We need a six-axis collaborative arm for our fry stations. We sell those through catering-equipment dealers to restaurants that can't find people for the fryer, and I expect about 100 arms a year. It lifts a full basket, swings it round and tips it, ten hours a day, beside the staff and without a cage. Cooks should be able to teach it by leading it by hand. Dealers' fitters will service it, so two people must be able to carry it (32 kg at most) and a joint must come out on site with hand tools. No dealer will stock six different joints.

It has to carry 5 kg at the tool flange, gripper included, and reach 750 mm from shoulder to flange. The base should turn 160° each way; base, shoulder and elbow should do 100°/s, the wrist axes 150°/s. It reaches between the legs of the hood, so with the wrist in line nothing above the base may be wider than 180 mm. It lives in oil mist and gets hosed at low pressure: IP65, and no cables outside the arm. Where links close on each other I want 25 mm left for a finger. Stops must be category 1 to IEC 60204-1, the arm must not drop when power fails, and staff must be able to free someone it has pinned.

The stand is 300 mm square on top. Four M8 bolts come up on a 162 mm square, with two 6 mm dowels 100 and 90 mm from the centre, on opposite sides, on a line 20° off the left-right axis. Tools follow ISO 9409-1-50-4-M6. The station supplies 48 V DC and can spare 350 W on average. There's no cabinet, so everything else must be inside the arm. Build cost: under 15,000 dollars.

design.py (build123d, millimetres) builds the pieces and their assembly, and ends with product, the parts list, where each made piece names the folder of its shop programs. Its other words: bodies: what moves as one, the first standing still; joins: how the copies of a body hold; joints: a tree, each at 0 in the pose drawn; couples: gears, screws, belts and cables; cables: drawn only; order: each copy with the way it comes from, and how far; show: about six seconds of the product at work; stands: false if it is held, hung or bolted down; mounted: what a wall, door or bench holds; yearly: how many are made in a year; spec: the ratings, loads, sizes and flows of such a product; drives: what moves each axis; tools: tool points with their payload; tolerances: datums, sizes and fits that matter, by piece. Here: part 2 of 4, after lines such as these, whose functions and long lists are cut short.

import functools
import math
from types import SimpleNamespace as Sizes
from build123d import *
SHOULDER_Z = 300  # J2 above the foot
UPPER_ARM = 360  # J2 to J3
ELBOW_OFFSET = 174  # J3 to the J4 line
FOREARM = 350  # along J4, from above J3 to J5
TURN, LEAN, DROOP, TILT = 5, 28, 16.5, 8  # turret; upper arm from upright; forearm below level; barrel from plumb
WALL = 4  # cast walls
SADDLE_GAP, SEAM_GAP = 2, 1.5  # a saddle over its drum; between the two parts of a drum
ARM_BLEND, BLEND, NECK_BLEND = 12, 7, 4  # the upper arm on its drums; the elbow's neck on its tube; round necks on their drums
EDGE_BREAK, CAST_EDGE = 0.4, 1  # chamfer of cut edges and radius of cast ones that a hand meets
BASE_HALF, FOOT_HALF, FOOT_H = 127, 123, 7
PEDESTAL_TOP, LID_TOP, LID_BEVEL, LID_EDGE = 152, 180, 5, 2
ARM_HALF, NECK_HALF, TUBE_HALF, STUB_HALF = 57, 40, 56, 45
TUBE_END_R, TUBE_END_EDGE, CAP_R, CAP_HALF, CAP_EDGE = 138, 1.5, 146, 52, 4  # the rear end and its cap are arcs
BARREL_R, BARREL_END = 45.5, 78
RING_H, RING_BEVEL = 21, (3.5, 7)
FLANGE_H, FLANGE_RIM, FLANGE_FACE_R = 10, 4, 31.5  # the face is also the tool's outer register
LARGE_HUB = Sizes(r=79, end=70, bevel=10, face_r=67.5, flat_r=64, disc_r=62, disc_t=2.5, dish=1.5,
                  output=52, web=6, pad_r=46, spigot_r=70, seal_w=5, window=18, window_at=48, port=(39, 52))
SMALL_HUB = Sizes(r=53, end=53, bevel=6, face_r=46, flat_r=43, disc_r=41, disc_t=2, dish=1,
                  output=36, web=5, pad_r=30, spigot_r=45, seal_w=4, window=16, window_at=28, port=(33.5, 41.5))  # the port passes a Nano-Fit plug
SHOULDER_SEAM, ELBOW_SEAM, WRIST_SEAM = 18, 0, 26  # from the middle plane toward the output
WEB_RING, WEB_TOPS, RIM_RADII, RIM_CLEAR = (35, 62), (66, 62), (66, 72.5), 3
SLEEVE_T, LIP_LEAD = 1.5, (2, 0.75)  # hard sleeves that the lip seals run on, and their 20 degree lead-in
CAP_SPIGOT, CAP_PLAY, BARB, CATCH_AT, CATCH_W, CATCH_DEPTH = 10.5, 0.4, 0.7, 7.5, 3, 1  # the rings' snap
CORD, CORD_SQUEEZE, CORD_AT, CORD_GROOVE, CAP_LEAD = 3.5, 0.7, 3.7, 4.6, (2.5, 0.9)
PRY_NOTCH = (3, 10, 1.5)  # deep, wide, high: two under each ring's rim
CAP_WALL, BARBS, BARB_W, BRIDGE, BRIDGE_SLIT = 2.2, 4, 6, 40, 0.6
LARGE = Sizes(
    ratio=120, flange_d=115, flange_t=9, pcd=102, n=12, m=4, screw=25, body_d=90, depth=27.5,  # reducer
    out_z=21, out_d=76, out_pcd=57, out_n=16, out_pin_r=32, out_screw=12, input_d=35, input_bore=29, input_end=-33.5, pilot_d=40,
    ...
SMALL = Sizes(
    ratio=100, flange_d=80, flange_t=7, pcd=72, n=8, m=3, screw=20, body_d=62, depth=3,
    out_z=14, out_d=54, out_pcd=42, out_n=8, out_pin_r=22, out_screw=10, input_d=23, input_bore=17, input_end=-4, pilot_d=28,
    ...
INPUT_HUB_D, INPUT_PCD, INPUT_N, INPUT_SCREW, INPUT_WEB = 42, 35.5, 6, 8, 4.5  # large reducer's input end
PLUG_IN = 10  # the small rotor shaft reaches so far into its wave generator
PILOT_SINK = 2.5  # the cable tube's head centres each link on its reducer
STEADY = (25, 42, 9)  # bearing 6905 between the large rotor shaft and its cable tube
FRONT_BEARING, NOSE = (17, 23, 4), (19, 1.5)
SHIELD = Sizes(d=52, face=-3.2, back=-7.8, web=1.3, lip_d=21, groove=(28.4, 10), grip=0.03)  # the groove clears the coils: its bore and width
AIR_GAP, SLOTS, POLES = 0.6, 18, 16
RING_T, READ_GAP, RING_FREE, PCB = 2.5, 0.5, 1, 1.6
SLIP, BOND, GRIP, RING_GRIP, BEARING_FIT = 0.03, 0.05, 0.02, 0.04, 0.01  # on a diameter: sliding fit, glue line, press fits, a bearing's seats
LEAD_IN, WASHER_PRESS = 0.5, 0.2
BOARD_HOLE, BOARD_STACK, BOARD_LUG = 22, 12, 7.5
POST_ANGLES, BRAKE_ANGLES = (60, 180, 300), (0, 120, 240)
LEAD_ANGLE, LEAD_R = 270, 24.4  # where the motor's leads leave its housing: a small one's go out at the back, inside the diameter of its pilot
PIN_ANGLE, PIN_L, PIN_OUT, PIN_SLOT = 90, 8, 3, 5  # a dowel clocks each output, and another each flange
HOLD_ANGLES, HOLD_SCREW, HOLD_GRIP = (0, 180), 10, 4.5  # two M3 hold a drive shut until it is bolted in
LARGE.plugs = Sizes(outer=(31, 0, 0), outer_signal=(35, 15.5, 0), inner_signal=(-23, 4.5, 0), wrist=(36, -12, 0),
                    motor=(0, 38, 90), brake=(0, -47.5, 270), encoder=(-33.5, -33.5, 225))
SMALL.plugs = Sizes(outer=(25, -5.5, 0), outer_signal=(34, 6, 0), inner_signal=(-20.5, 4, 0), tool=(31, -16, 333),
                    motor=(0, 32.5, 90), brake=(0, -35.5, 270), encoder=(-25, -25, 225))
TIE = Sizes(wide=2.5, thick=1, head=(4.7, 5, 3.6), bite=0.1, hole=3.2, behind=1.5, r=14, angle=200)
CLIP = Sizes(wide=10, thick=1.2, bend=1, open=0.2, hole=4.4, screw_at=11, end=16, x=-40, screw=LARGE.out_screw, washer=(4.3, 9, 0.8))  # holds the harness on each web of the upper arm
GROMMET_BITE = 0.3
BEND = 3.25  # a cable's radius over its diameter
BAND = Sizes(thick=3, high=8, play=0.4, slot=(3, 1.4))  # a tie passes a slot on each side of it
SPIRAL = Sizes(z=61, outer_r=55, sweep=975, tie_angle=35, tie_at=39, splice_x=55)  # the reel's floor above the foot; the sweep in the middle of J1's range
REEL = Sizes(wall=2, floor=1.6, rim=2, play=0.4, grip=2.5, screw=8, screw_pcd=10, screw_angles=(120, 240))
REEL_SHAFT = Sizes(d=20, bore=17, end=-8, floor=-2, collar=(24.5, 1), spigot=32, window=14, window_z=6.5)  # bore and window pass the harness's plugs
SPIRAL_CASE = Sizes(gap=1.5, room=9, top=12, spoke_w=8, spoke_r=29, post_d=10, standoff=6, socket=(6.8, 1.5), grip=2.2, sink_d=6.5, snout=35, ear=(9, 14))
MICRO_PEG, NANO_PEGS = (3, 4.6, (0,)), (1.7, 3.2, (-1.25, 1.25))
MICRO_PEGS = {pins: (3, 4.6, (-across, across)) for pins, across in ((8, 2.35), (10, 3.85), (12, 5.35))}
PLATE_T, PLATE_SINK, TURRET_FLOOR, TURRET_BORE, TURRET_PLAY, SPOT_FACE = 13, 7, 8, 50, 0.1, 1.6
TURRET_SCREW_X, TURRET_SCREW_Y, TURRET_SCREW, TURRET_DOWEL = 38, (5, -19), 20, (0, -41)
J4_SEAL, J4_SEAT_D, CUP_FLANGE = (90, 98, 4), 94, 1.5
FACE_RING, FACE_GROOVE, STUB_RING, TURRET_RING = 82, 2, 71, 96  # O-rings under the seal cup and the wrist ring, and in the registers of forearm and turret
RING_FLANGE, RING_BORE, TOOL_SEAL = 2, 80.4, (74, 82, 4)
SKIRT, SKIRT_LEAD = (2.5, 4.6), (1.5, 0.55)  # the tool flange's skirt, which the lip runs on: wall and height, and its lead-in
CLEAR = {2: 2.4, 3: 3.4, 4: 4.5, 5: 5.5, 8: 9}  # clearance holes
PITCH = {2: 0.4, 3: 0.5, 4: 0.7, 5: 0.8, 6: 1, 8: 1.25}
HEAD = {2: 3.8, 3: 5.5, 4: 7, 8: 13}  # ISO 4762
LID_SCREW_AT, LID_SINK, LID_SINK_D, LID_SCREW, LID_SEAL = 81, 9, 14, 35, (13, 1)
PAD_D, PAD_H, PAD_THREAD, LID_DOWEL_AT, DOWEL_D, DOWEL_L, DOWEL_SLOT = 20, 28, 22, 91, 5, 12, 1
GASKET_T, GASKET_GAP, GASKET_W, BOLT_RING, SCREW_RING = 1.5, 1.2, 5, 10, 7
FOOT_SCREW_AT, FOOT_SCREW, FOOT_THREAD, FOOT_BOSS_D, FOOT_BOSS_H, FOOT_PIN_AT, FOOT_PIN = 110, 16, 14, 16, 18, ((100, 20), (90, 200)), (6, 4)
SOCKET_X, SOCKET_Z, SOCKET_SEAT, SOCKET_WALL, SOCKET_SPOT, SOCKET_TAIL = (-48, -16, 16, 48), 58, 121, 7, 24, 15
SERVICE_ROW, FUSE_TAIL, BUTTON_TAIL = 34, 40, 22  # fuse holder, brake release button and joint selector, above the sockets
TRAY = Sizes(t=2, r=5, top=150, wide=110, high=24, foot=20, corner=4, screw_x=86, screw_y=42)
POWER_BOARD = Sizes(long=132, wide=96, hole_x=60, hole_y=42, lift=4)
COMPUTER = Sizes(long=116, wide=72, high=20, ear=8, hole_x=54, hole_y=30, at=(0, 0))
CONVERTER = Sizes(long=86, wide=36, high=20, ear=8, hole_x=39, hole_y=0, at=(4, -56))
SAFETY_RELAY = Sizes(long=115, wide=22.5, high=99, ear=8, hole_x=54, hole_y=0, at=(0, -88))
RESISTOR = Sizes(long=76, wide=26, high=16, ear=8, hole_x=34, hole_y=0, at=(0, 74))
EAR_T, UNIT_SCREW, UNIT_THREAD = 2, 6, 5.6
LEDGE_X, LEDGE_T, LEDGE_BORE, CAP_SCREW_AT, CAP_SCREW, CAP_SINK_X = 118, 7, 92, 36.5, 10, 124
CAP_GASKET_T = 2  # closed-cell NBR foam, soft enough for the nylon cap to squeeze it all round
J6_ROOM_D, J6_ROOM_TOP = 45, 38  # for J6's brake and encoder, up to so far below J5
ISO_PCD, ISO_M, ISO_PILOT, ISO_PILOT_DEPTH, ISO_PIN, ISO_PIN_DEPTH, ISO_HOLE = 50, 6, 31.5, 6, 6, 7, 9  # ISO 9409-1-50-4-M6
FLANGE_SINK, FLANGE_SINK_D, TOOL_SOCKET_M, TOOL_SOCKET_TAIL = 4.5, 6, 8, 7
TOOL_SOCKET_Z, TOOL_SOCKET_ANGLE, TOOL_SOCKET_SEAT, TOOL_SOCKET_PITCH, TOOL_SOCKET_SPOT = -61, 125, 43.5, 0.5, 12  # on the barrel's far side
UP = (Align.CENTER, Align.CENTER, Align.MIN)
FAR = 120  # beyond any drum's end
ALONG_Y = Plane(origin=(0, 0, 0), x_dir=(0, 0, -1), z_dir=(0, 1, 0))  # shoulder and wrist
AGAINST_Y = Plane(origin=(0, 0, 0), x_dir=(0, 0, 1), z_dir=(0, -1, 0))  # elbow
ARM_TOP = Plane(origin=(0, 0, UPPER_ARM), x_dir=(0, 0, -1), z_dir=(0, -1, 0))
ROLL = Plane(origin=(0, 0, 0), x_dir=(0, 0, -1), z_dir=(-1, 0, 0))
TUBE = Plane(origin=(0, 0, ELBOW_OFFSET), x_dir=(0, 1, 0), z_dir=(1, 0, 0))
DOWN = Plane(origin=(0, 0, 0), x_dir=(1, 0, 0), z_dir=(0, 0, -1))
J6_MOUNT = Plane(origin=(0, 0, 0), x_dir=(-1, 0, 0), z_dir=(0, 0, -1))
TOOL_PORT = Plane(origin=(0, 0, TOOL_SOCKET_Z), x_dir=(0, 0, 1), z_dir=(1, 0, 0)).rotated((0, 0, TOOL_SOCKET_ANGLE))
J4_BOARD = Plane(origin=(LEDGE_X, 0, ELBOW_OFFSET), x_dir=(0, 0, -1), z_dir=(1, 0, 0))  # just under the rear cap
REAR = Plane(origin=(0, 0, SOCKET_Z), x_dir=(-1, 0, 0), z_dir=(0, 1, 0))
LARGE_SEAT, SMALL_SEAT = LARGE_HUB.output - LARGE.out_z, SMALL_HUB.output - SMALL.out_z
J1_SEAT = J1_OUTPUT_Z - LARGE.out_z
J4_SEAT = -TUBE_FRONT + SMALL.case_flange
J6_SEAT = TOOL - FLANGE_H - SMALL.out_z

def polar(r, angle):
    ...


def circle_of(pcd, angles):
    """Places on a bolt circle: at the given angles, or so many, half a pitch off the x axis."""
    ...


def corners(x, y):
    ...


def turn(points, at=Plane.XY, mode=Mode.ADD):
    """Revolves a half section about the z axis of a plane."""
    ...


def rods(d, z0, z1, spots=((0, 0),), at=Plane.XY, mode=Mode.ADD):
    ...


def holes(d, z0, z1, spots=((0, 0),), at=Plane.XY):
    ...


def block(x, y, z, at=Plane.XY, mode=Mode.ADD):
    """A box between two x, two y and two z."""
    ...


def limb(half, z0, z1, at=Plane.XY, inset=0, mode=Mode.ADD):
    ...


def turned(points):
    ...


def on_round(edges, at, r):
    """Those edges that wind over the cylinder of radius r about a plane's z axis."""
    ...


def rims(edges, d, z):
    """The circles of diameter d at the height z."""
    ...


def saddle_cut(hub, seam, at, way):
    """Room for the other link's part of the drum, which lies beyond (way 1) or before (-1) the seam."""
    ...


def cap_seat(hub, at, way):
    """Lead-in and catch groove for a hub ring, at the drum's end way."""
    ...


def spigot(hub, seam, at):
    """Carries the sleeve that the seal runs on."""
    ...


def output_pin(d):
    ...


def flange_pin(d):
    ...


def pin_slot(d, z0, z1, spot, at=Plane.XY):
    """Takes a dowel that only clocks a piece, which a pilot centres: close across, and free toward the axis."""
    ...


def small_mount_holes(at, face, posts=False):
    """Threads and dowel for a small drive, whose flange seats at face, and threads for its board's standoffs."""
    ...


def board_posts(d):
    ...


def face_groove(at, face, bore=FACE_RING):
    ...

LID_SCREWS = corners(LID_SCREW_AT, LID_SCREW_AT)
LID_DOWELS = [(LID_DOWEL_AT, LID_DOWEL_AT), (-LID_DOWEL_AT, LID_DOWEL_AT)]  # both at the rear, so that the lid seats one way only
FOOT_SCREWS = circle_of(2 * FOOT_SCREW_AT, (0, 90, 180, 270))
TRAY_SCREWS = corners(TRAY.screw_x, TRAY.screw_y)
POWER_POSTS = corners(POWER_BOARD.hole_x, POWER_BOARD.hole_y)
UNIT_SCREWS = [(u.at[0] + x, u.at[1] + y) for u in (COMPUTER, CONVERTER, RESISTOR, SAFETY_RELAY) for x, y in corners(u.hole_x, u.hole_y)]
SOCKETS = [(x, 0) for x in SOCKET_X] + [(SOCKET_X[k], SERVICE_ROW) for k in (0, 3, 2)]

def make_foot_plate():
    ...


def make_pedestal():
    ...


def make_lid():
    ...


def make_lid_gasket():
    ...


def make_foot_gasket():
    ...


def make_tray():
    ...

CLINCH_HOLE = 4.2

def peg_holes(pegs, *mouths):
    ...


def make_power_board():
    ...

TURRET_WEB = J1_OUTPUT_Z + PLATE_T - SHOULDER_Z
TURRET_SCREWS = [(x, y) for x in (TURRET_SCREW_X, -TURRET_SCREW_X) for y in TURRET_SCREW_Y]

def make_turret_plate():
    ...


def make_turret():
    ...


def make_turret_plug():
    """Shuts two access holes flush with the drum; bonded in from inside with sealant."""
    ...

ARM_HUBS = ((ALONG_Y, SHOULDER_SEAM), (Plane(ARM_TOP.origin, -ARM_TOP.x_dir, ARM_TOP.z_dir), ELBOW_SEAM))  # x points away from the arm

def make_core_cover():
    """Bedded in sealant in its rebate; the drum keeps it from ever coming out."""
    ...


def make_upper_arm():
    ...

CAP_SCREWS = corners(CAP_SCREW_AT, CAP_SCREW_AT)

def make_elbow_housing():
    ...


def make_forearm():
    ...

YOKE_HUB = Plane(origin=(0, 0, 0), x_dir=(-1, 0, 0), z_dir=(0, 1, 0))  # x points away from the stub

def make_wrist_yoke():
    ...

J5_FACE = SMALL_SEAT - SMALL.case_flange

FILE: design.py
@functools.cache
def wrist_housing_casting():
    hub, d, back = SMALL_HUB, SMALL, J5_FACE - SMALL.bulkhead
    pilot, pocket = d.case_d / 2 + SLIP / 2, d.flange_d / 2 + 1
    with BuildPart() as room:
        rods(2 * (BARREL_R - WALL), 0, BARREL_END - d.bulkhead, at=DOWN)
        holes(2 * (hub.r + SADDLE_GAP + 3.5), WRIST_SEAM - 3.5, FAR, at=ALONG_Y)
        holes(2 * hub.spigot_r, back, FAR, at=ALONG_Y)
        block((-BARREL_END - TOOL_SOCKET_Z, TOOL_SOCKET_SPOT), (-TOOL_SOCKET_SPOT / 2 - 1, TOOL_SOCKET_SPOT / 2 + 1), (TOOL_SOCKET_SEAT - TOOL_SOCKET_TAIL, BARREL_R), TOOL_PORT, Mode.SUBTRACT)
        rods(J6_ROOM_D, J6_ROOM_TOP, BARREL_END - d.bulkhead, at=DOWN)
        rods(2 * pilot, BARREL_END - d.bulkhead, BARREL_END, at=DOWN)
        turn([(0, -hub.end), (hub.r - WALL, -hub.end), (hub.r - WALL, back), (pilot, back), (pilot, J5_FACE), (pocket, J5_FACE), (pocket, FAR), (0, FAR)], ALONG_Y)
    with BuildPart() as housing:
        rods(2 * BARREL_R, 0, BARREL_END, at=DOWN)
        rods(2 * hub.r, -hub.end, hub.end, at=AGAINST_Y)
        fillet(on_round(housing.edges(), ALONG_Y, hub.r), NECK_BLEND)
        saddle_cut(hub, WRIST_SEAM, ALONG_Y, 1)
        spigot(hub, WRIST_SEAM, ALONG_Y)
        add(room.part, mode=Mode.SUBTRACT)
    return housing.part


def make_wrist_housing():
    with BuildPart() as housing:
        add(wrist_housing_casting())
        cap_seat(SMALL_HUB, ALONG_Y, -1)
        small_mount_holes(ALONG_Y, J5_FACE, posts=True)
        small_mount_holes(J6_MOUNT, BARREL_END)
        holes(TOOL_SOCKET_SPOT, TOOL_SOCKET_SEAT, BARREL_R + 1, at=TOOL_PORT)
        holes(TOOL_SOCKET_M, TOOL_SOCKET_SEAT - TOOL_SOCKET_TAIL, TOOL_SOCKET_SEAT, at=TOOL_PORT)
        face_groove(DOWN, BARREL_END)
    return housing.part


# ================================================================ covers and the tool end
def disc_seat(hub):
    return hub.bevel - hub.disc_t - 0.7


def hub_ring(hub):
    """z = 0 is the drum's end. Spigot, O-ring groove and barbs."""
    bore, seat, recess = hub.r - WALL, disc_seat(hub), hub.disc_r + 0.6
    groove, land, near, far = cap_groove(hub) / 2, bore - CAP_PLAY, CORD_GROOVE / 2 - CORD_AT, -CORD_GROOVE / 2 - CORD_AT
    inner, skirt, end, catch, slit = groove - CAP_WALL, land - 1.6, 0.2 - CAP_SPIGOT, -CATCH_AT - 0.1, 0.5 - CATCH_AT
    with BuildPart() as barb:  # 30 degrees in, 45 degrees out: a palm closes the cap, a blade in a notch opens it
        turn([(land - 0.5, end), (land, end), (bore + BARB, catch - BARB - 0.2), (bore + BARB, catch - BARB), (land, catch + CAP_PLAY), (land - 0.5, catch + CAP_PLAY)])
        block((0, FAR), (-BARB_W / 2, BARB_W / 2), (-FAR, FAR), mode=Mode.INTERSECT)
    with BuildPart() as ring:
        turn([(hub.r, 0), (hub.r, 0.8), (hub.face_r, hub.bevel), (hub.flat_r, hub.bevel), (recess, hub.bevel - 1.2), (recess, seat), (hub.disc_r - 2.5, seat),
              (hub.disc_r - 2.5, seat - 1.5), (hub.disc_r + 1, seat - 1.5), (inner, 0), (inner, slit), (skirt, slit), (skirt, end), (land, end, 0.2),
              (land, far), (groove, far), (groove, near), (land, near), (land, 0)])
        with PolarLocations(0, BARBS, 45):
            add(barb.part)
        with Locations((0, 0, slit - BRIDGE_SLIT / 2)), PolarLocations(bore, BARBS, 45):
            Box(BRIDGE / 2, BRIDGE, BRIDGE_SLIT, mode=Mode.SUBTRACT)  # each barb sits on a springy bridge, inboard of the O-ring
        with PolarLocations(hub.r, 2, 90):
            Box(2 * PRY_NOTCH[0], *PRY_NOTCH[1:], align=UP, mode=Mode.SUBTRACT)
    return ring.part


def hub_disc(hub):
    rim = hub.disc_r - 3
    with BuildPart() as disc:
        with BuildSketch(Plane.XZ):
            with BuildLine():
                Polyline((rim, 0), (hub.disc_r, 0), (hub.disc_r, hub.disc_t - 0.5), (hub.disc_r - 0.5, hub.disc_t), (rim, hub.disc_t))
                TangentArc((0, hub.disc_t - hub.dish), (rim, hub.disc_t), tangent=(1, 0))
                Line((0, hub.disc_t - hub.dish), (0, -hub.dish / 2))
                TangentArc((0, -hub.dish / 2), (rim, 0), tangent=(1, 0))
            make_face()
        revolve(axis=Axis.Z)
    return disc.part


def make_large_hub_ring():
    return hub_ring(LARGE_HUB)


def make_small_hub_ring():
    return hub_ring(SMALL_HUB)


def make_large_hub_disc():
    return hub_disc(LARGE_HUB)


def make_small_hub_disc():
    return hub_disc(SMALL_HUB)


def make_rear_cap():
    """Along z from the point above the elbow; y is upward on the arm."""
    foot, inset, arc = LEDGE_X + GASKET_GAP, TUBE_HALF - CAP_HALF, Plane.YZ
    with BuildPart() as room:
        limb(TUBE_HALF, foot, CAP_R, inset=inset + WALL)
        rods(2 * (CAP_R - WALL), -FAR, FAR, at=arc, mode=Mode.INTERSECT)
        holes(12, foot, CAP_R, CAP_SCREWS)
    with BuildPart() as cap:
        limb(TUBE_HALF, foot, CAP_R + 1, inset=inset)
        rods(2 * CAP_R, -FAR, FAR, at=arc, mode=Mode.INTERSECT)
        chamfer(cap.faces().sort_by(Axis.Z)[-1].edges(), CAP_EDGE)
        add(room.part, mode=Mode.SUBTRACT)
        rods(6, LEDGE_X, foot, CAP_SCREWS)  # stops that limit the gasket's squeeze
        holes(CLEAR[3], LEDGE_X, CAP_R, CAP_SCREWS)
        holes(6.5, CAP_SINK_X, CAP_R, CAP_SCREWS)
    return cap.part


CAP_GASKET_HOLE = 6.5


def make_cap_gasket():
    with BuildPart() as gasket:
        limb(TUBE_HALF, 0, CAP_GASKET_T, inset=TUBE_HALF - CAP_HALF)
        holes(LEDGE_BORE, 0, CAP_GASKET_T)
        holes(CAP_GASKET_HOLE, 0, CAP_GASKET_T, CAP_SCREWS)
    return gasket.part


# z = 0 lies on the barrel's end.
WRIST_RING = [(SMALL.case_d / 2 + 0.05, 0), (BARREL_R, 0, 0.3), (BARREL_R, RING_H - RING_BEVEL[1]), (BARREL_R - RING_BEVEL[0], RING_H),
              (TOOL_SEAL[1] / 2, RING_H, 0.3), (TOOL_SEAL[1] / 2, RING_H - TOOL_SEAL[2]), (RING_BORE / 2, RING_H - TOOL_SEAL[2]),
              (RING_BORE / 2, RING_FLANGE), (SMALL.case_d / 2 + 0.05, RING_FLANGE, 0.3)]


def make_wrist_ring():
    with BuildPart() as ring:
        turn(WRIST_RING)
        holes(CLEAR[SMALL.m], 0, RING_FLANGE, circle_of(SMALL.pcd, SMALL.n) + [flange_pin(SMALL)])
    return ring.part


# Closes J4's drive in, and the forearm's seal runs on it; z = 0 lies on its seat
CUP_H = CUP_FLANGE + SMALL.case_flange + SMALL.flange_t
SEAL_CUP = [(SMALL.case_d / 2 + 0.05, 0), (J4_SEAL[0] / 2, 0, 0.3), (J4_SEAL[0] / 2, CUP_H - LIP_LEAD[0]), (J4_SEAL[0] / 2 - LIP_LEAD[1], CUP_H),
            (RING_BORE / 2, CUP_H, 0.3), (RING_BORE / 2, CUP_FLANGE), (SMALL.case_d / 2 + 0.05, CUP_FLANGE, 0.3)]


def make_seal_cup():
    with BuildPart() as cup:
        turn(SEAL_CUP)
        holes(CLEAR[SMALL.m], 0, CUP_FLANGE, circle_of(SMALL.pcd, SMALL.n) + [flange_pin(SMALL)])
    return cup.part


# z = 0 lies on the reducer's output. The face is ISO 9409-1-50-4-M6.
FLANGE_RECESS, SKIRT_R = SMALL.pilot_rise + 0.2, TOOL_SEAL[0] / 2
TOOL_FLANGE = [(0, FLANGE_RECESS), (SMALL.pilot_d / 2, FLANGE_RECESS), (SMALL.pilot_d / 2, 0, 0.3), (SKIRT_R - SKIRT[0], 0), (SKIRT_R - SKIRT[0], -SKIRT[1]),
               (SKIRT_R - SKIRT_LEAD[1], -SKIRT[1]), (SKIRT_R, SKIRT_LEAD[0] - SKIRT[1]), (SKIRT_R, 0), (BARREL_R, 0, 0.5), (BARREL_R, FLANGE_RIM, 0.5),
               (FLANGE_FACE_R, FLANGE_RIM), (FLANGE_FACE_R, FLANGE_H, 0.5), (ISO_PILOT / 2, FLANGE_H, 0.5), (ISO_PILOT / 2, FLANGE_H - ISO_PILOT_DEPTH), (0, FLANGE_H - ISO_PILOT_DEPTH)]
ISO_SCREWS, ISO_PINS = circle_of(ISO_PCD, 4), circle_of(ISO_PCD, [0])


def make_tool_flange():
    with BuildPart() as flange:
        turn(TOOL_FLANGE)
        pin_slot(SMALL.m, 0, PIN_OUT + 0.5, output_pin(SMALL))
        holes(ISO_M, FLANGE_H - ISO_HOLE, FLANGE_H, ISO_SCREWS)  # blind, to keep water out
        holes(ISO_PIN, FLANGE_H - ISO_PIN_DEPTH, FLANGE_H, ISO_PINS)
        holes(CLEAR[SMALL.m], 0, FLANGE_H, circle_of(SMALL.out_pcd, SMALL.out_n))
        holes(FLANGE_SINK_D, FLANGE_H - FLANGE_SINK, FLANGE_H, circle_of(SMALL.out_pcd, SMALL.out_n))
        chamfer([e for d in {FLANGE_SINK_D, ISO_M, ISO_PIN} for e in rims(flange.edges(), d, FLANGE_H)], EDGE_BREAK)
    return flange.part


# ================================================================ made pieces of the drives
def levels(d):
    """Heights of the stack behind the motor."""
    brake_back = d.case_end - d.brake_l
    ring_back = brake_back - d.ring_clear - d.ring_t
    reader_back = ring_back - READ_GAP - PCB
    return Sizes(bearing_back=d.wall_z - d.bearing[2], washer_seat=d.wall_z - d.bearing[2] - d.washer[3], rotor_back=d.stack_z - d.stack - d.magnet_over,
                 lead=d.stack_z - d.stack - d.coil / 2 - 0.3, brake_back=brake_back, ring_step=ring_back + d.ring_t + RING_FREE, ring_back=ring_back,
                 shaft_end=ring_back + d.ring_over, reader_back=reader_back, tube_end=reader_back - READ_GAP - RING_T)


def housing_section(d):
    z, pilot, stator, seat = levels(d), d.body_d / 2 + SLIP / 2, d.motor_d / 2 + BOND / 2, (d.bearing[1] + BEARING_FIT) / 2
    shoulder, lip = d.motor_d / 2 - d.rim + 0.9, d.washer[0] / 2
    end = [(d.case_d / 2, d.case_end + 3, 0.5), (d.boss_d / 2, d.case_end + 3)] if d.boss_d < d.case_d else []
    mouth = [(stator, -d.depth - 0.5, LEAD_IN)] if d is LARGE else [(stator, SHIELD.back, 0.2), (SHIELD.d / 2, SHIELD.back), (SHIELD.d / 2, -d.depth - 0.5, 0.3)]
    return [(pilot, 0, LEAD_IN), (d.flange_d / 2, 0, LEAD_IN), (d.flange_d / 2, -d.case_flange, 0.3), (d.case_d / 2, -d.case_flange), *end, (d.boss_d / 2, d.case_end, LEAD_IN),
            (lip, d.case_end), (lip, z.washer_seat), (seat, z.washer_seat), (seat, d.floor, 0.3), (shoulder, d.floor), (shoulder, d.stack_z - d.stack),
            (stator, d.stack_z - d.stack), *mouth, (pilot, -d.depth - 0.5)]


def lead_plane(d):
    return Plane(origin=(0, 0, levels(d).lead), z_dir=(*polar(1, LEAD_ANGLE), 0))


def motor_housing(d):
    with BuildPart() as housing:
        turn(housing_section(d))
        holes(d.m if d is LARGE else CLEAR[d.m], 0, -d.case_flange, circle_of(d.pcd, d.n))
        holes(d.brake_m, d.floor, d.case_end, circle_of(d.brake_pcd, BRAKE_ANGLES))
        holes(3, 0, -d.case_flange, circle_of(d.pcd, HOLD_ANGLES))
        holes(d.m - GRIP, 0, max(d.flange_pin[0], -d.case_flange), [flange_pin(d)])
        if d is LARGE:
            holes(d.lead_d, d.motor_d / 2 - d.rim - 1, d.case_d / 2, at=lead_plane(d))
        else:
            holes(d.lead_d, d.case_end, levels(d).lead + 1, [polar(LEAD_R, LEAD_ANGLE)])
    return housing.part


def shield_section():
    rim, seat, lip = (SHIELD.d + SHIELD.grip) / 2, (FRONT_BEARING[1] + BEARING_FIT) / 2, SHIELD.lip_d / 2
    return [(lip, SHIELD.face), (rim, SHIELD.face), (rim, SHIELD.back, 0.3), (seat, SHIELD.back, 0.3), (seat, SMALL.input_end), (lip, SMALL.input_end)]


def make_end_shield():
    bore, width = SHIELD.groove
    with BuildPart() as shield:
        turn(shield_section())
        with BuildSketch(Plane.XY.offset(SHIELD.back)):
            Circle(bore / 2 + width)
            Circle(bore / 2, mode=Mode.SUBTRACT)
        extrude(amount=SHIELD.face - SHIELD.web - SHIELD.back, mode=Mode.SUBTRACT)
    return shield.part


def shaft_section(d):
    z, rotor, journal, bore = levels(d), d.rotor_bore / 2 - SLIP / 2, d.bearing[0] / 2, d.shaft_bore / 2
    collar, shoulder, ring = d.collar_d / 2, journal + 1.4, (d.ring_bore + RING_GRIP) / 2  # the collar stops the rotor and takes its balancing cuts
    rear = [(rotor, z.rotor_back), (collar, z.rotor_back), (collar, d.wall_z + 1.5), (shoulder, d.wall_z + 1.5), (shoulder, d.wall_z),
            (journal + BEARING_FIT / 2, d.wall_z), (journal + BEARING_FIT / 2, z.bearing_back), (journal - SLIP / 2, z.bearing_back - 0.5), (journal - SLIP / 2, z.ring_step, 0.2),
            (ring, z.ring_step), (ring, z.shaft_end, 0.3), (bore, z.shaft_end, 0.2)]
    if d is SMALL:
        plug, seat, back, front = d.input_bore / 2 - SLIP / 2, (FRONT_BEARING[0] + BEARING_FIT) / 2, d.input_end - FRONT_BEARING[2], d.stack_z + d.magnet_over
        return [(bore, d.input_end + PLUG_IN), (plug, d.input_end + PLUG_IN, 0.3), (plug, d.input_end), (seat, d.input_end - 0.5), (seat, back),
                (NOSE[0] / 2, back), (NOSE[0] / 2, front), (rotor, front, LEAD_IN), *rear]
    hub, web = INPUT_HUB_D / 2 + SLIP / 2, d.input_end - INPUT_WEB
    return [(d.input_bore / 2, d.input_end), (hub, d.input_end), (hub, d.input_end + 4, LEAD_IN), (rotor, d.input_end + 4, LEAD_IN), *rear, (bore, web), (d.input_bore / 2, web)]


def flats(d):
    """The two ends of each flat on a rotor shaft: for the brake's hub, and for the small wave generator."""
    return [(d.case_end - 1, levels(d).ring_step)] + [(d.input_end + 2, d.input_end + PLUG_IN)] * (d is SMALL)


def rotor_shaft(d):
    with BuildPart() as shaft:
        turn(shaft_section(d))
        for span in flats(d):
            block((d.bearing[0] / 2 - d.flat, FAR), (-FAR, FAR), span, mode=Mode.SUBTRACT)
        if d is LARGE:
            holes(CLEAR[3], d.input_end, d.input_end - INPUT_WEB, circle_of(INPUT_PCD, INPUT_N))
    return shaft.part


def tube_section(d):
    z, (outer, end, bore), head = levels(d), d.tube, d.pilot_d / 2 - SLIP / 2
    step = z.shaft_end + STEADY[2] * (d is LARGE)
    return [(bore / 2, d.out_z + d.pilot_rise, 1.5), (head, d.out_z + d.pilot_rise, LEAD_IN), (head, d.out_z - PILOT_SINK, LEAD_IN), (outer / 2, d.out_z - PILOT_SINK),
            (outer / 2, step), ((end + BEARING_FIT) / 2, step), ((end + BEARING_FIT) / 2, z.tube_end, 0.3), (bore / 2, z.tube_end, (end - bore) / 4)]


def make_large_motor_housing():
    return motor_housing(LARGE)


def make_small_motor_housing():
    return motor_housing(SMALL)


def make_large_rotor_shaft():
    return rotor_shaft(LARGE)


def make_small_rotor_shaft():
    return rotor_shaft(SMALL)


def make_large_cable_tube():
    return turned(tube_section(LARGE))


def make_small_cable_tube():
    return turned(tube_section(SMALL))


def inner_plug(d):
    return (*polar(TIE.r + TIE.behind + d.plug_l, TIE.angle), TIE.angle - 180)


def tie_places(d):
    """On a board, with x along the harness: behind the inner plug, and on a large board behind the outer one too."""
    return [Pos(x, y) * Rot(0, 0, angle) * Pos(d.plug_l + TIE.behind, 0) for x, y, angle in [inner_plug(d)] + [d.plugs.outer] * (d is LARGE)]


def tie_holes(d):
    return [tuple((place * Pos(0, side * (d.harness + TIE.thick) / 2)).position)[:2] for place in tie_places(d) for side in (1, -1)]

def driver_board(d):
    with BuildPart() as board:
        rods(d.board_d, 0, PCB)
        holes(BOARD_HOLE, 0, PCB)
        holes(3.2, 0, PCB, board_posts(d))
        holes(TIE.hole, 0, PCB, tie_holes(d))
        if d is LARGE:
            peg_holes(MICRO_PEGS[8], d.plugs.motor)
            peg_holes(NANO_PEGS, d.plugs.wrist)
        else:
            peg_holes(MICRO_PEG, d.plugs.motor)
            peg_holes(NANO_PEGS, d.plugs.outer, inner_plug(d))
    return board.part


def make_large_driver_board():
    return driver_board(LARGE)


def make_small_driver_board():
    return driver_board(SMALL)


# ================================================================ J1's cable spiral
# z = 0 is the reel's floor. The harness leaves the shaft along x, and a bend in the reel's hub leads it onto the spiral's inner radius.
BAND_BEND, CHANNEL = BEND * BAND.thick, BAND.thick + BAND.play
SPIRAL_START, SPIRAL_INNER_R = 45, BAND_BEND * (1 + math.sqrt(2))
SPIRAL_CASE_R = SPIRAL.outer_r + CHANNEL / 2 + REEL.wall
SNOUT = Rot(0, 0, SPIRAL_START + SPIRAL.sweep) * Pos(SPIRAL.outer_r, 0) * Rot(0, 0, 90)  # the band leaves the housing along its x
REEL_TIE = Pos(BAND_BEND, BAND_BEND, -REEL.floor) * Rot(0, 0, SPIRAL.tie_angle) * Pos(0, -BAND_BEND)
SNOUT_TIE = SNOUT * Pos(SPIRAL.tie_at, 0, BAND.high + REEL.floor) * Rot(180, 0, 0)
REEL_SCREWS = circle_of(REEL.screw_pcd, REEL.screw_angles)  # both on one side, so that the reel fits one way
SPIRAL_CASE_SEAT = J1_SEAT + LARGE.board_z - PCB - SPIRAL_CASE.standoff - SPIRAL.z


def reel_shaft_section():
    s, seat, spigot = REEL_SHAFT, J1_SEAT + levels(LARGE).tube_end - SPIRAL.z, LARGE.tube[2] / 2 - BOND
    collar, under, top = s.collar[0] / 2, seat - s.collar[1], seat + s.spigot
    return [(0, s.end), (s.d / 2, s.end, LEAD_IN), (s.d / 2, under), (collar, under), (collar, seat), (spigot, seat), (spigot, top, LEAD_IN),
            (s.bore / 2, top, LEAD_IN), (s.bore / 2, s.floor), (0, s.floor)]


def make_reel_shaft():
    """Lengthens J1's cable tube through the board; encoder rings and board pull off over it."""
    s = REEL_SHAFT
    with BuildPart() as shaft:
        turn(reel_shaft_section())
        holes(s.window, 0, s.d, [(0, s.window_z)], Plane.YZ)
        holes(3, s.end, s.floor, REEL_SCREWS)
    return shaft.part


def tie_slots(place):
    with Locations(place), GridLocations(0, BAND.thick + TIE.thick, 1, 2):
        Box(*BAND.slot, REEL.floor + BAND.high, align=UP, mode=Mode.SUBTRACT)


def make_cable_reel():
    """The hub is a snail: the band comes out of its step, guided on both sides, and the next turn rides over it without a kink."""
    small, step, socket = SPIRAL_INNER_R - CHANNEL / 2, CHANNEL + REEL.wall, (REEL_SHAFT.d + REEL.play) / 2
    boss, end, rim, under = socket + REEL.wall, REEL_SHAFT.end - REEL.grip, SPIRAL_CASE_R - REEL.wall, -REEL.floor
    with BuildPart() as reel:
        turn([(0, end), (boss, end), (boss, under), (rim, under), (rim, under - REEL.rim), (SPIRAL_CASE_R, under - REEL.rim), (SPIRAL_CASE_R, 0, LEAD_IN), (0, 0)])
        with BuildSketch():
            with BuildLine():
                CenterArc((0, 0), small, SPIRAL_START, 180)
                CenterArc(polar(step / 2, SPIRAL_START), small + step / 2, SPIRAL_START + 180, 180)
                CenterArc(polar(small + step - REEL.wall / 2, SPIRAL_START), REEL.wall / 2, SPIRAL_START, 180)
                for side in (1, -1):
                    CenterArc((BAND_BEND, BAND_BEND), BAND_BEND + side * CHANNEL / 2, -90, 90 + SPIRAL_START)
                Polyline((BAND_BEND, CHANNEL / 2), (0, CHANNEL / 2), (0, -CHANNEL / 2), (BAND_BEND, -CHANNEL / 2))
            make_face()
        extrude(amount=BAND.high, dir=(0, 0, 1))
        holes(2 * socket, REEL_SHAFT.end, BAND.high)
        holes(CLEAR[3], end, REEL_SHAFT.end, REEL_SCREWS)
        tie_slots(REEL_TIE)
    return reel.part


def make_spiral_housing():
    """A ring round the spiral, a skirt that keeps other leads off the reel's rim, and three spokes, which leave the board open to the air."""
    c, posts, snout, wall = SPIRAL_CASE, board_posts(LARGE), Plane(SNOUT), REEL.wall
    bore, skirt, hem, cheek = SPIRAL_CASE_R - wall, SPIRAL_CASE_R + c.gap, -REEL.floor - REEL.rim, (CHANNEL + wall) / 2
    nose = math.sqrt((bore + wall / 2) ** 2 - (SPIRAL.outer_r - cheek) ** 2)
    with BuildPart() as housing:
        block((0, c.snout), (-cheek - wall / 2, cheek + wall / 2), (c.gap, c.top), snout)
        turn([(0, c.gap), (skirt, c.gap), (skirt, hem), (skirt + wall, hem, LEAD_IN), (skirt + wall, c.gap + wall, LEAD_IN), (SPIRAL_CASE_R, c.gap + wall), (SPIRAL_CASE_R, c.top), (0, c.top)])
        holes(2 * bore, 0, c.top)
        block((nose - c.snout / 2, FAR), (-c.ear[0], c.ear[0]), (hem, c.gap), snout, Mode.SUBTRACT)  # the snout is open below, so that the band is laid in
        block((0, FAR), (-CHANNEL / 2, CHANNEL / 2), (0, c.room), snout, Mode.SUBTRACT)
        block((0, nose), (0, cheek + wall), (0, c.room), snout, Mode.SUBTRACT)
        rods(wall, c.gap, c.room, [(nose, cheek)], snout)
        with Locations(SNOUT_TIE * Pos(-wall, 0)):
            Box(c.ear[1], c.ear[0], REEL.floor, align=UP)
        tie_slots(SNOUT_TIE)
        with BuildSketch(Plane.XY.offset(c.room)):
            with PolarLocations(c.spoke_r, len(POST_ANGLES), POST_ANGLES[0]):
                SlotOverall(SPIRAL_CASE_R, c.spoke_w, align=(Align.MIN, Align.CENTER))
            Circle(bore + wall / 2, mode=Mode.INTERSECT)
        extrude(amount=c.top - c.room)
        rods(c.post_d, c.room, SPIRAL_CASE_SEAT + c.socket[1], posts)
        holes(c.socket[0], SPIRAL_CASE_SEAT, SPIRAL_CASE_SEAT + c.socket[1], posts)  # the standoffs locate it
        chamfer(rims(housing.edges(), c.socket[0], SPIRAL_CASE_SEAT + c.socket[1]), LEAD_IN)
        holes(CLEAR[3], c.room, SPIRAL_CASE_SEAT, posts)
        holes(c.sink_d, c.room, SPIRAL_CASE_SEAT - c.grip, posts)
    return housing.part


# ================================================================ bought pieces
def flat_bore(d, diameter, z0, z1):
    """A bore with a flat, for a rotor shaft."""
    with BuildSketch(Plane.XY.offset(z0)) as bore:
        Circle(diameter / 2)
        split(bisect_by=Plane.YZ.offset(diameter / 2 - d.flat + SLIP), keep=Keep.BOTTOM)
    extrude(bore.sketch, amount=z1 - z0, mode=Mode.SUBTRACT)


def reducer_housing(d):
    body, shaft, top = d.body_d / 2, d.input_d / 2 + 0.45, d.out_z - 1
    with BuildPart() as case:
        turn([(shaft, -d.depth), (body, -d.depth, 0.8), (body, 0), (d.flange_d / 2, 0), (d.flange_d / 2, d.flange_t, 0.5), (body, d.flange_t), (body, top, 0.8),
              (d.out_d / 2 + 0.45, top), (d.out_d / 2 + 0.45, 2), (shaft, 2)])
        holes(CLEAR[d.m], 0, d.flange_t, circle_of(d.pcd, d.n))
        holes(CLEAR[3], 0, HOLD_GRIP, circle_of(d.pcd, HOLD_ANGLES))
        holes(HEAD[3] + 0.5, HOLD_GRIP, d.flange_t, circle_of(d.pcd, HOLD_ANGLES))
        pin_slot(d.m, 0, d.flange_t, flange_pin(d))
    return case.part


def reducer_output(d):
    shaft, floor = d.input_d / 2 + 0.45, d.out_z - PILOT_SINK
    with BuildPart() as disc:  # on its crossed roller bearing
        turn([(shaft, 2.3), (d.out_d / 2, 2.3, 0.5), (d.out_d / 2, d.out_z, 0.5), (d.pilot_d / 2, d.out_z, 0.3), (d.pilot_d / 2, floor), (shaft, floor)])
        holes(d.m, d.out_z, d.out_z - 2 * d.m, circle_of(d.out_pcd, d.out_n))
        holes(d.m - GRIP, d.out_z, d.out_z + PIN_OUT - PIN_L, [output_pin(d)])
    return disc.part


def reducer_input(d):
    top = d.out_z - PILOT_SINK - 1
    with BuildPart() as shaft:
        rods(d.input_d, d.input_end + NOSE[1] * (d is SMALL), top)
        if d is LARGE:
            turn([(0, d.input_end), (INPUT_HUB_D / 2, d.input_end, 0.5), (INPUT_HUB_D / 2, -d.depth - 0.4), (0, -d.depth - 0.4)])
            holes(d.input_bore, d.input_end, top)
            holes(3, d.input_end, d.input_end + 4.5, circle_of(INPUT_PCD, INPUT_N))
        else:
            rods(NOSE[0], d.input_end, top)  # butts on the front bearing's inner ring
            flat_bore(d, d.input_bore, d.input_end, top)
            turn([(0, d.input_end), (d.input_bore / 2 + 0.4, d.input_end), (d.input_bore / 2, d.input_end + 0.4), (d.input_bore / 2, d.input_end + 2.5), (0, d.input_end + 2.5)], mode=Mode.SUBTRACT)
    return shaft.part


def stator(d):
    back = d.stack_z - d.stack
    with BuildPart() as stack:
        turn([(d.gap_d / 2, d.stack_z), (d.motor_d / 2, d.stack_z, 0.3), (d.motor_d / 2, back, 0.3), (d.gap_d / 2, back)])
        with Locations((0, 0, back)), PolarLocations(d.gap_d / 2, SLOTS):
            Box(2.4, 1.2, d.stack, align=UP, mode=Mode.SUBTRACT)  # slot mouths between the teeth
    return stack.part


def windings(d):
    outer, inner = d.motor_d / 2 - d.rim, d.gap_d / 2 + 1.3
    with BuildPart() as coils:
        for root, way in ((d.stack_z, 1), (d.stack_z - d.stack, -1)):
            top = root + way * d.coil
            turn([(inner, root), (outer, root), (outer, top, 0.3 * d.coil), (inner, top, 0.3 * d.coil)])
            with Locations((0, 0, top)), PolarLocations((outer + inner) / 2, SLOTS, 10):
                Box(outer - inner + 2, 1, 1.5 * d.coil, mode=Mode.SUBTRACT)  # between the coils
    return coils.part


def rotor(d):
    outer, bore, back, front = d.gap_d / 2 - AIR_GAP, d.rotor_bore / 2, levels(d).rotor_back, d.stack_z + d.magnet_over
    with BuildPart() as ring:
        turn([(bore, back, 0.3), (outer, back), (outer, front), (bore, front, 0.3)])
        with Locations((0, 0, back)), PolarLocations(outer, POLES):
            Box((outer - bore) * 1.1, 0.5, front - back, align=UP, mode=Mode.SUBTRACT)  # between the magnets
    return ring.part


def bearing_ring(size, outer):
    bore, d, width = size
    pitch, ball = (bore + d) / 4, (d - bore) / 4
    r0, r1 = (pitch + 0.3 * ball, d / 2) if outer else (bore / 2, pitch - 0.3 * ball)
    with BuildPart() as ring:
        turn([(r, z, 0.04 * width) for r, z in ((r0, 0), (r1, 0), (r1, width), (r0, width))])
        with Locations((0, 0, width / 2)):
            Torus(pitch, 0.52 * ball, mode=Mode.SUBTRACT)
    return ring.part


def bearing_balls(size):
    bore, d, width = size
    pitch, ball = (bore + d) / 4, (d - bore) / 4
    with BuildPart() as balls:
        turn([(pitch + a * ball, width / 2 + b * ball) for a, b in ((-0.175, -0.2), (0.175, -0.2), (0.175, 0.6), (-0.175, 0.6))])  # cage
        with Locations((0, 0, width / 2)), PolarLocations(pitch, round(3.65 * pitch / ball)):
            Sphere(ball / 2)
    return balls.part


def wave_washer(d):
    bore, outer, thick, high = d.washer
    wave = (high + WASHER_PRESS - thick) / 2
    edge = lambda r: Edge.make_spline([(*polar(r, a), wave + wave * math.cos(math.radians(3 * a))) for a in range(0, 360, 10)], periodic=True)
    with BuildPart() as washer:
        extrude(Face.make_surface_from_curves(edge(bore / 2), edge(outer / 2)), amount=thick, dir=(0, 0, 1))
    return washer.part


def brake_body(d):
    z, back, outer, bore, room = d.case_end, levels(d).brake_back, d.brake_d / 2, d.bearing[0] / 2 + 1, d.disc_d / 2 + 0.5
    with BuildPart() as body:  # friction plate, spacer ring, armature and coil body
        turn([(bore, z), (outer, z, 0.3), (outer, z - 5.6), (outer - 0.6, z - 5.6), (outer - 0.6, z - 6), (outer, z - 6), (outer, back, 0.3), (bore, back),
              (bore, z - 4.1), (room, z - 4.1), (room, z - 1.3), (bore, z - 1.3)])
        holes(CLEAR[d.brake_m], z, back, circle_of(d.brake_pcd, BRAKE_ANGLES))
        if d is LARGE:
            holes(3, back, back + 7, board_posts(d))
    return body.part


def brake_disc(d):
    with BuildPart() as disc:
        rods(d.disc_d, d.case_end - 1.4, d.case_end - 4)
        flat_bore(d, d.bearing[0], d.case_end - 4, d.case_end)
    return disc.part


def rotor_encoder_ring(d):
    back = levels(d).ring_back
    with BuildPart() as ring:
        rods(d.ring_d[0], back, back + d.ring_t)
        holes(d.ring_bore, back, back + d.ring_t)
    return ring.part


def output_encoder_ring(d):
    z, bore = levels(d), (d.tube[1] + BEARING_FIT - GRIP) / 2
    hub = bore + (2 if d is LARGE else 0.8)
    front = z.shaft_end - RING_FREE
    return turned([(bore, front, 0.2), (hub, front), (hub, z.tube_end + RING_T), (d.ring_d[1] / 2, z.tube_end + RING_T), (d.ring_d[1] / 2, z.tube_end), (bore, z.tube_end)])


def encoder_reader(d):
    z, feet = levels(d), circle_of(d.brake_pcd, BRAKE_ANGLES)
    with BuildPart() as reader:
        rods(d.reader_d, z.reader_back, z.reader_back + PCB)
        rods(d.brake_m + 2.5, z.reader_back + PCB, z.brake_back, feet)
        holes(d.tube[1] + 6, z.reader_back, z.brake_back)
        holes(CLEAR[d.brake_m], z.reader_back, z.brake_back, feet)
        if d is LARGE:
            holes(8, z.reader_back, z.brake_back, board_posts(d))
    return reader.part


def lip_seal(shaft, bore, width):
    """z = 0 is its back, which seats in the bore."""
    r, h = shaft / 2, (bore - shaft) / 2
    return turned([(r + a * h, b * width) for a, b in ((0.25, 0), (0.9, 0), (1, 0.1), (1, 1), (0.72, 1), (0.72, 0.3), (0.45, 0.3), (0.3, 0.85), (-0.05, 0.7))])


def make_lid_screw_seal():
    d, thick = LID_SEAL  # a steel ring that takes the screw's force, with a lip that closes round its shank
    return turned([(4, 0), (d / 2, 0), (d / 2, thick), (4, thick)])


def o_ring(bore, cord):
    with BuildPart() as ring:
        Torus((bore + cord) / 2, cord / 2)
    return ring.part


def cap_groove(hub):
    return 2 * (hub.r - WALL - CORD + CORD_SQUEEZE)


def cap_ring_bore(hub):
    """The stock O-ring that is a little stretched in that groove."""
    return math.floor(cap_groove(hub))


@functools.cache
def cap_screw(m, length):
    with BuildPart() as screw:  # ISO 4762
        turn([(0, -length), (m / 2, -length, 0.12 * m), (m / 2, 0), (HEAD[m] / 2, 0), (HEAD[m] / 2, m, 0.1 * m), (0, m)])
        with BuildSketch(Plane.XY.offset(m)):
            RegularPolygon({2: 1.5, 3: 2.5, 4: 3, 8: 6}[m] / 2, 6, major_radius=False)
        extrude(amount=-0.55 * m, mode=Mode.SUBTRACT)
    return screw.part


def make_tool_drive_screw():
    with BuildPart() as screw:  # ISO 7380 M3, low enough to lie under the tool seal
        turn([(0, -SMALL.screw), (1.5, -SMALL.screw, 0.36), (1.5, 0), (2.85, 0), (2.85, 0.25), (2.6, 0.66), (1.25, 1.65), (0, 1.65)])
        with BuildSketch(Plane.XY.offset(1.65)):
            RegularPolygon(1, 6, major_radius=False)
        extrude(amount=-1.1, mode=Mode.SUBTRACT)
    return screw.part


def make_foot_screw():
    with BuildPart() as screw:  # ISO 10642 M5
        turn([(0, -FOOT_SCREW), (2.5, -FOOT_SCREW, 0.5), (2.5, -3.1), (5.6, 0), (0, 0)])
        with BuildSketch():
            RegularPolygon(1.5, 6, major_radius=False)
        extrude(amount=-2, mode=Mode.SUBTRACT)
    return screw.part


def dowel(d, length):
    return turned([(0, 0), (d / 2, 0, 0.1 * d), (d / 2, length, 0.1 * d), (0, length)])


STUD, POST_THREAD, POST_WEB, POST_AF, POST_UNDERCUT = 6, 6, 1.5, 5.5, 0.75


def post_floor(length):
    """Where a standoff's female thread ends."""
    return max(length - POST_THREAD, POST_WEB)


def standoff(length):
    with BuildPart() as post:
        rods(1.18 * POST_AF, 0, length)
        chamfer(post.edges().filter_by(GeomType.CIRCLE), 0.08 * POST_AF)
        with BuildSketch():
            RegularPolygon(POST_AF / 2, 6, major_radius=False, rotation=30)
        extrude(amount=length, mode=Mode.INTERSECT)
        holes(3, length, post_floor(length))
        rods(3 - 1.3 * PITCH[3], 0, -POST_UNDERCUT)
        rods(3, -POST_UNDERCUT, -STUD)
        chamfer(post.edges().group_by(Axis.Z)[0], 0.6 * PITCH[3])
    return post.part


def make_clinch_standoff():
    high = TRAY.t + POWER_BOARD.lift
    return turned([(1.5, 0), (CLINCH_HOLE / 2, 0), (CLINCH_HOLE / 2, high), (1.5, high)])


def cased_unit(u):
    """A unit in a case, screwed down by an ear at each end."""
    with BuildPart() as unit:
        Box(u.long - 2 * u.ear, u.wide, u.high, align=UP)
        with Locations((0, 0, u.high)), GridLocations(0, 5, 1, int(u.wide // 5) - 1):
            Box(u.long, 2, 4, mode=Mode.SUBTRACT)  # cooling ribs
        Box(u.long, u.wide, EAR_T, align=UP)
        holes(CLEAR[3], 0, EAR_T, corners(u.hole_x, u.hole_y))
    return unit.part


def panel_socket(thread, tail, flange, high, mate, pins):
    """z = 0 is its seat; the plug comes from +z."""
    deep = min(9, high + tail - 3)
    with BuildPart() as socket:
        turn([(0, -tail), (thread / 2, -tail, 0.4), (thread / 2, 0), (flange / 2, 0), (flange / 2, high, 0.4), (mate / 2, high), (mate / 2, high - deep),
              (0.35 * mate, high - deep), (0.35 * mate, high - 0.5), (0, high - 0.5)])
        holes(0.09 * mate, high, high - deep, circle_of(0.45 * mate, pins))
    return socket.part


def make_grommet():
    """Grips the harness in the port between the yoke's drum and its stub; drawn in the hub's plane."""
    hub = SMALL_HUB
    with BuildPart() as grommet:
        block((-hub.r - 1, WALL + 1 - hub.r), (1 - hub.window / 2, hub.window / 2 - 1), hub.port)
        holes(SMALL.harness - GROMMET_BITE, -FAR, FAR, [(0, sum(hub.port) / 2)], Plane.YZ)
    return grommet.part


def cable_tie(d, high=None, board=PCB):
    """Drawn tight round a harness that lies along x, round or a band on edge; z = 0 is the board's underside."""
    axis = board + (high or d) - d / 2 - TIE.bite
    with BuildPart() as tie:
        with BuildSketch(Plane.YZ), Locations((0, axis)):
            for out, mode in ((TIE.thick, Mode.ADD), (0, Mode.SUBTRACT)):
                Circle(d / 2 + out, mode=mode)
                Rectangle(d + 2 * out, axis + out, align=(Align.CENTER, Align.MAX), mode=mode)
        extrude(amount=TIE.wide / 2, both=True)
        with Locations((0, 0, axis + d / 2 + TIE.thick / 4)):
            Box(*TIE.head, align=UP)
        fillet(tie.faces().sort_by(Axis.Z)[-1].edges(), TIE.thick / 2)
    return tie.part


def make_harness_clip():
    """The harness lies along y over the origin; the screw closes the legs and so squeezes it."""
    t = CLIP.thick
    loop, bend, axis, upper = (LARGE.harness + t) / 2, CLIP.bend + t / 2, LARGE.harness / 2 + t, 1.5 * t + CLIP.open
    fall = math.degrees(math.asin((axis - upper - bend) / (loop + bend)))
    x = polar(loop + bend, fall)[0]
    with BuildPart() as clip:
        with BuildLine(Plane.XZ) as band:
            Line((CLIP.end, t / 2), (0, t / 2))
            CenterArc((0, axis), loop, -90, -270 - fall)
            CenterArc((x, upper + bend), bend, 180 - fall, 90 + fall)
            Line((x, upper), (CLIP.end, upper))
        with BuildSketch(Plane(origin=(CLIP.end, 0, t / 2), x_dir=(0, 1, 0), z_dir=(-1, 0, 0))):
            Rectangle(CLIP.wide, t)
        sweep(path=band.line)
        holes(CLIP.hole, 0, axis, [(CLIP.screw_at, 0)])
        fillet(clip.edges().filter_by(Axis.Z).group_by(Axis.X)[-1], 0.4 * CLIP.wide)
    return clip.part


def make_clip_washer():
    bore, d, thick = CLIP.washer  # ISO 7089 M4
    return turned([(bore / 2, 0), (d / 2, 0), (d / 2, thick), (bore / 2, thick)])


def make_fuse_holder():
    with BuildPart() as holder:
        turn([(0, -FUSE_TAIL), (6, -FUSE_TAIL, 1), (6, -SOCKET_TAIL), (8, -SOCKET_TAIL, 0.4), (8, 0), (10, 0), (10, 3, 0.4), (8.5, 3), (8.5, 9, 1), (0, 9)])
        block((-9, 9), (-0.8, 0.8), (7, 9), mode=Mode.SUBTRACT)  # a coin opens its cap
    return holder.part


def make_release_button_body():
    return turned([(0, -BUTTON_TAIL), (6.5, -BUTTON_TAIL), (6.5, -SOCKET_TAIL), (8, -SOCKET_TAIL, 0.4), (8, 0), (9, 0), (9, 2, 0.8), (5.6, 2), (5.6, -1), (6.4, -1), (6.4, -4), (0, -4)])


def make_release_button_plunger():
    return turned([(0, -4), (2, -4), (2, -2), (6.3, -2), (6.3, -1), (5.5, -1), (5.5, 2, 0.3), (0, 2)])


def make_selector_body():
    return turned([(0, -BUTTON_TAIL), (6.5, -BUTTON_TAIL), (6.5, -SOCKET_TAIL), (8, -SOCKET_TAIL, 0.4), (8, 0), (10, 0), (10, 2, 0.8), (3, 2), (3, -2), (4, -2), (4, -4), (0, -4)])


def make_selector_knob():
    with BuildPart() as knob:
        turn([(0, -4), (3.9, -4), (3.9, -2), (2.95, -2), (2.95, 2.3), (8, 2.3), (8, 10, 1), (0, 10)])
        for side in (1, -1):
            block((2 * side, 9 * side), (-9, 9), (4.5, 10), mode=Mode.SUBTRACT)  # leaves the grip
    return knob.part


def make_vent():
    with BuildPart() as vent:
        turn([(3, -9), (8, -9, 0.4), (8, 0), (10, 0), (10, 5, 1), (0, 5), (0, 2), (3, 2)])
    return vent.part


# ================================================================ where the links and drives stand
TURRET = Rot(0, 0, TURN) * Pos(0, 0, SHOULDER_Z)
ARM = TURRET * Rot(0, LEAN, 0)
ELBOW = ARM * Pos(0, 0, UPPER_ARM) * Rot(0, -LEAN - DROOP, 0)
FORE = ELBOW * Pos(0, 0, ELBOW_OFFSET)
YOKE = FORE * Pos(-FOREARM, 0, 0)
WRIST = YOKE * Rot(0, DROOP + TILT, 0)
FLIP = Rot(180, 0, 0)


def drive(name, size, host, driven, seat, output, way=1):
    """seat and output: the drive's place as its housing and as its output are clocked. way: -1 if the host is the outer link."""
    return Sizes(name=name, d=size, host=host, driven=driven, seat=seat, output=output, way=way)


DRIVES = [
    drive("J1 base", LARGE, "base", "turret", Pos(0, 0, J1_SEAT), TURRET * Pos(0, 0, J1_SEAT - SHOULDER_Z)),
    drive("J2 shoulder", LARGE, "turret", "upper arm", TURRET * ALONG_Y.offset(LARGE_SEAT).location, ARM * ALONG_Y.offset(LARGE_SEAT).location),
    drive("J3 elbow", LARGE, "elbow", "upper arm", ELBOW * AGAINST_Y.offset(LARGE_SEAT).location, ARM * ARM_HUBS[1][0].offset(LARGE_SEAT).location, -1),
    drive("J4 forearm", SMALL, "elbow", "forearm", FORE * ROLL.offset(J4_SEAT).location, FORE * ROLL.offset(J4_SEAT).location),
    drive("J5 wrist", SMALL, "wrist", "forearm", WRIST * ALONG_Y.offset(SMALL_SEAT).location, YOKE * YOKE_HUB.offset(SMALL_SEAT).location, -1),
    drive("J6 tool", SMALL, "wrist", "flange", WRIST * J6_MOUNT.offset(J6_SEAT).location, WRIST * DOWN.offset(J6_SEAT).location)]
J1, J2, J3, J4, J5, J6 = DRIVES
LARGE_DRIVES, SMALL_DRIVES = DRIVES[:3], DRIVES[3:]
BOARDS = [ELBOW * J4_BOARD.location if j is J4 else j.seat * Pos(0, 0, j.d.board_z) * FLIP for j in DRIVES[:5]]
BOARDS.append(BOARDS[-1] * Pos(0, 0, PCB + BOARD_STACK))  # J6's board is stacked on J5's
LARGE_CAPS = [link * at.location * turn_over * Pos(0, 0, LARGE_HUB.end) for link, at, turn_over in
              ((TURRET, ALONG_Y, FLIP), (ARM, ALONG_Y, Pos()), (ARM, ARM_TOP, Pos()), (ELBOW, AGAINST_Y, FLIP))]
SMALL_CAPS = [WRIST * ALONG_Y.location * FLIP * Pos(0, 0, SMALL_HUB.end), YOKE * YOKE_HUB.location * Pos(0, 0, SMALL_HUB.end)]
REAR_CAP = ELBOW * TUBE.location
FLANGE = J6.output * Pos(0, 0, SMALL.out_z)
TOOL_SOCKET = WRIST * TOOL_PORT.offset(TOOL_SOCKET_SEAT).location
TURRET_PLUGS = [TURRET * Pos(0, sum(TURRET_SCREW_Y) / 2) * Rot(0, 0, angle) for angle in (0, 180)]
CLIPS = [ARM * at.location * Pos(CLIP.x, 0, top) * Rot(0, 0, 90) for (at, _), top in zip(ARM_HUBS, WEB_TOPS)]
CLIP_TOP = 2 * CLIP.thick + CLIP.open
TIES = [[board * tie_places(j.d)[k] for k in ends] for j, board, ends in zip(DRIVES, BOARDS, ([1], [0, 1], [0], [0], [0], []))]  # the ends of harness that each board holds: 0 inner, 1 outer
SPIRAL_FIXED, SPIRAL_TURNING = Pos(0, 0, SPIRAL.z), TURRET * Pos(0, 0, SPIRAL.z - SHOULDER_Z)
POWER = Pos(0, 0, FOOT_H + TRAY.high + POWER_BOARD.lift)


def copies(piece, places, z=0, spots=((0, 0),), turn_over=Pos()):
    return [place * Pos(x, y, z) * turn_over * piece for place in places for x, y in spots]


def seats(drives):
    return [j.seat for j in drives]


def outputs(drives):
    return [j.output for j in drives]


if __name__ == "__main__":
    L, S, LZ, SZ, HERE = LARGE, SMALL, levels(LARGE), levels(SMALL), [Pos()]
    large, small = seats(LARGE_DRIVES), seats(SMALL_DRIVES)
    hub_seal = lambda hub: lip_seal(2 * hub.spigot_r, 2 * (hub.r - WALL), hub.seal_w)
    squeeze = (GASKET_T - GASKET_GAP) / 2
    sockets = [REAR.location * Pos(x, y, SOCKET_SEAT) for x, y in SOCKETS]
    assembly = Compound(children=[
        Pos() * make_foot_plate(),  # Foot plate-1
        Pos(0, 0, FOOT_H - GASKET_GAP - squeeze) * make_foot_gasket(),  # Foot gasket-1
        *copies(o_ring(BOLT_RING, GASKET_T), HERE, FOOT_H - GASKET_GAP / 2, LID_SCREWS),  # Stand bolt O-ring
        *copies(o_ring(SCREW_RING, GASKET_T), HERE, FOOT_H - GASKET_GAP / 2, FOOT_SCREWS),  # Foot screw O-ring
        Pos() * make_pedestal(),  # Pedestal-1
        Pos(0, 0, PEDESTAL_TOP - squeeze) * make_lid_gasket(),  # Lid gasket-1
        Pos() * make_lid(),  # Lid-1
        *copies(make_foot_screw(), HERE, 0.1, FOOT_SCREWS, FLIP),  # Foot screw
        *copies(dowel(DOWEL_D, DOWEL_L), HERE, PEDESTAL_TOP - DOWEL_L / 2 + 0.5, LID_DOWELS),  # Lid dowel
        *copies(make_lid_screw_seal(), HERE, LID_TOP - LID_SINK, LID_SCREWS),  # Lid screw seal
        *copies(cap_screw(8, LID_SCREW), HERE, LID_TOP - LID_SINK + LID_SEAL[1], LID_SCREWS),  # Lid screw
        sockets[0] * panel_socket(16, SOCKET_TAIL, 20, 4, 12, 4),  # Power socket-1
        sockets[1] * panel_socket(16, SOCKET_TAIL, 20, 4, 12, 8),  # Stop button socket-1
        sockets[2] * panel_socket(16, SOCKET_TAIL, 20, 4, 12, 4),  # Network socket-1
        sockets[3] * make_vent(),  # Vent-1
        sockets[4] * make_fuse_holder(),  # Fuse holder-1
        sockets[5] * make_release_button_body(),  # Brake release button body-1
        sockets[5] * make_release_button_plunger(),  # Brake release button plunger-1
        sockets[6] * make_selector_body(),  # Joint selector body-1
        sockets[6] * make_selector_knob(),  # Joint selector knob-1
        Pos(*SAFETY_RELAY.at, FOOT_H) * cased_unit(SAFETY_RELAY),  # Safety relay-1
        Pos(*COMPUTER.at, FOOT_H) * cased_unit(COMPUTER),  # Computer-1
        Pos(*CONVERTER.at, FOOT_H) * cased_unit(CONVERTER),  # Converter-1
        Pos(*RESISTOR.at, FOOT_H) * cased_unit(RESISTOR),  # Braking resistor-1
        *copies(cap_screw(3, UNIT_SCREW), HERE, FOOT_H + EAR_T, UNIT_SCREWS),  # Unit screw
        Pos(0, 0, FOOT_H) * make_tray(),  # Tray-1
        *copies(cap_screw(3, UNIT_SCREW), HERE, FOOT_H + TRAY.t, TRAY_SCREWS),  # Tray screw
        *copies(make_clinch_standoff(), HERE, FOOT_H + TRAY.high - TRAY.t, POWER_POSTS),  # Tray standoff
        POWER * make_power_board(),  # Power board-1
        *copies(cap_screw(3, 6), [POWER], PCB, POWER_POSTS),  # Power board screw

        TURRET * make_turret(),  # Turret-1
        J1.output * Pos(0, 0, L.out_z) * make_turret_plate(),  # Turret plate-1
        TURRET * Pos(0, 0, TURRET_WEB + GASKET_GAP / 2) * o_ring(TURRET_RING, GASKET_T),  # Turret O-ring-1
        TURRET * Pos(*TURRET_DOWEL, TURRET_WEB - DOWEL_L / 2 + 0.5) * dowel(DOWEL_D, DOWEL_L),  # Turret dowel-1
        *copies(cap_screw(8, TURRET_SCREW), [TURRET], TURRET_WEB + TURRET_FLOOR, TURRET_SCREWS),  # Turret screw
        *copies(make_turret_plug(), TURRET_PLUGS),  # Turret plug

        ARM * make_upper_arm(),  # Upper arm-1
        *copies(make_core_cover(), [ARM * at.location for at, _ in ARM_HUBS]),  # Core cover
        ELBOW * make_elbow_housing(),  # Elbow housing-1
        FORE * make_forearm(),  # Forearm-1
        YOKE * make_wrist_yoke(),  # Wrist yoke-1
        WRIST * make_wrist_housing(),  # Wrist housing-1
        WRIST * J6_MOUNT.offset(BARREL_END).location * make_wrist_ring(),  # Wrist ring-1
        FLANGE * make_tool_flange(),  # Tool flange-1
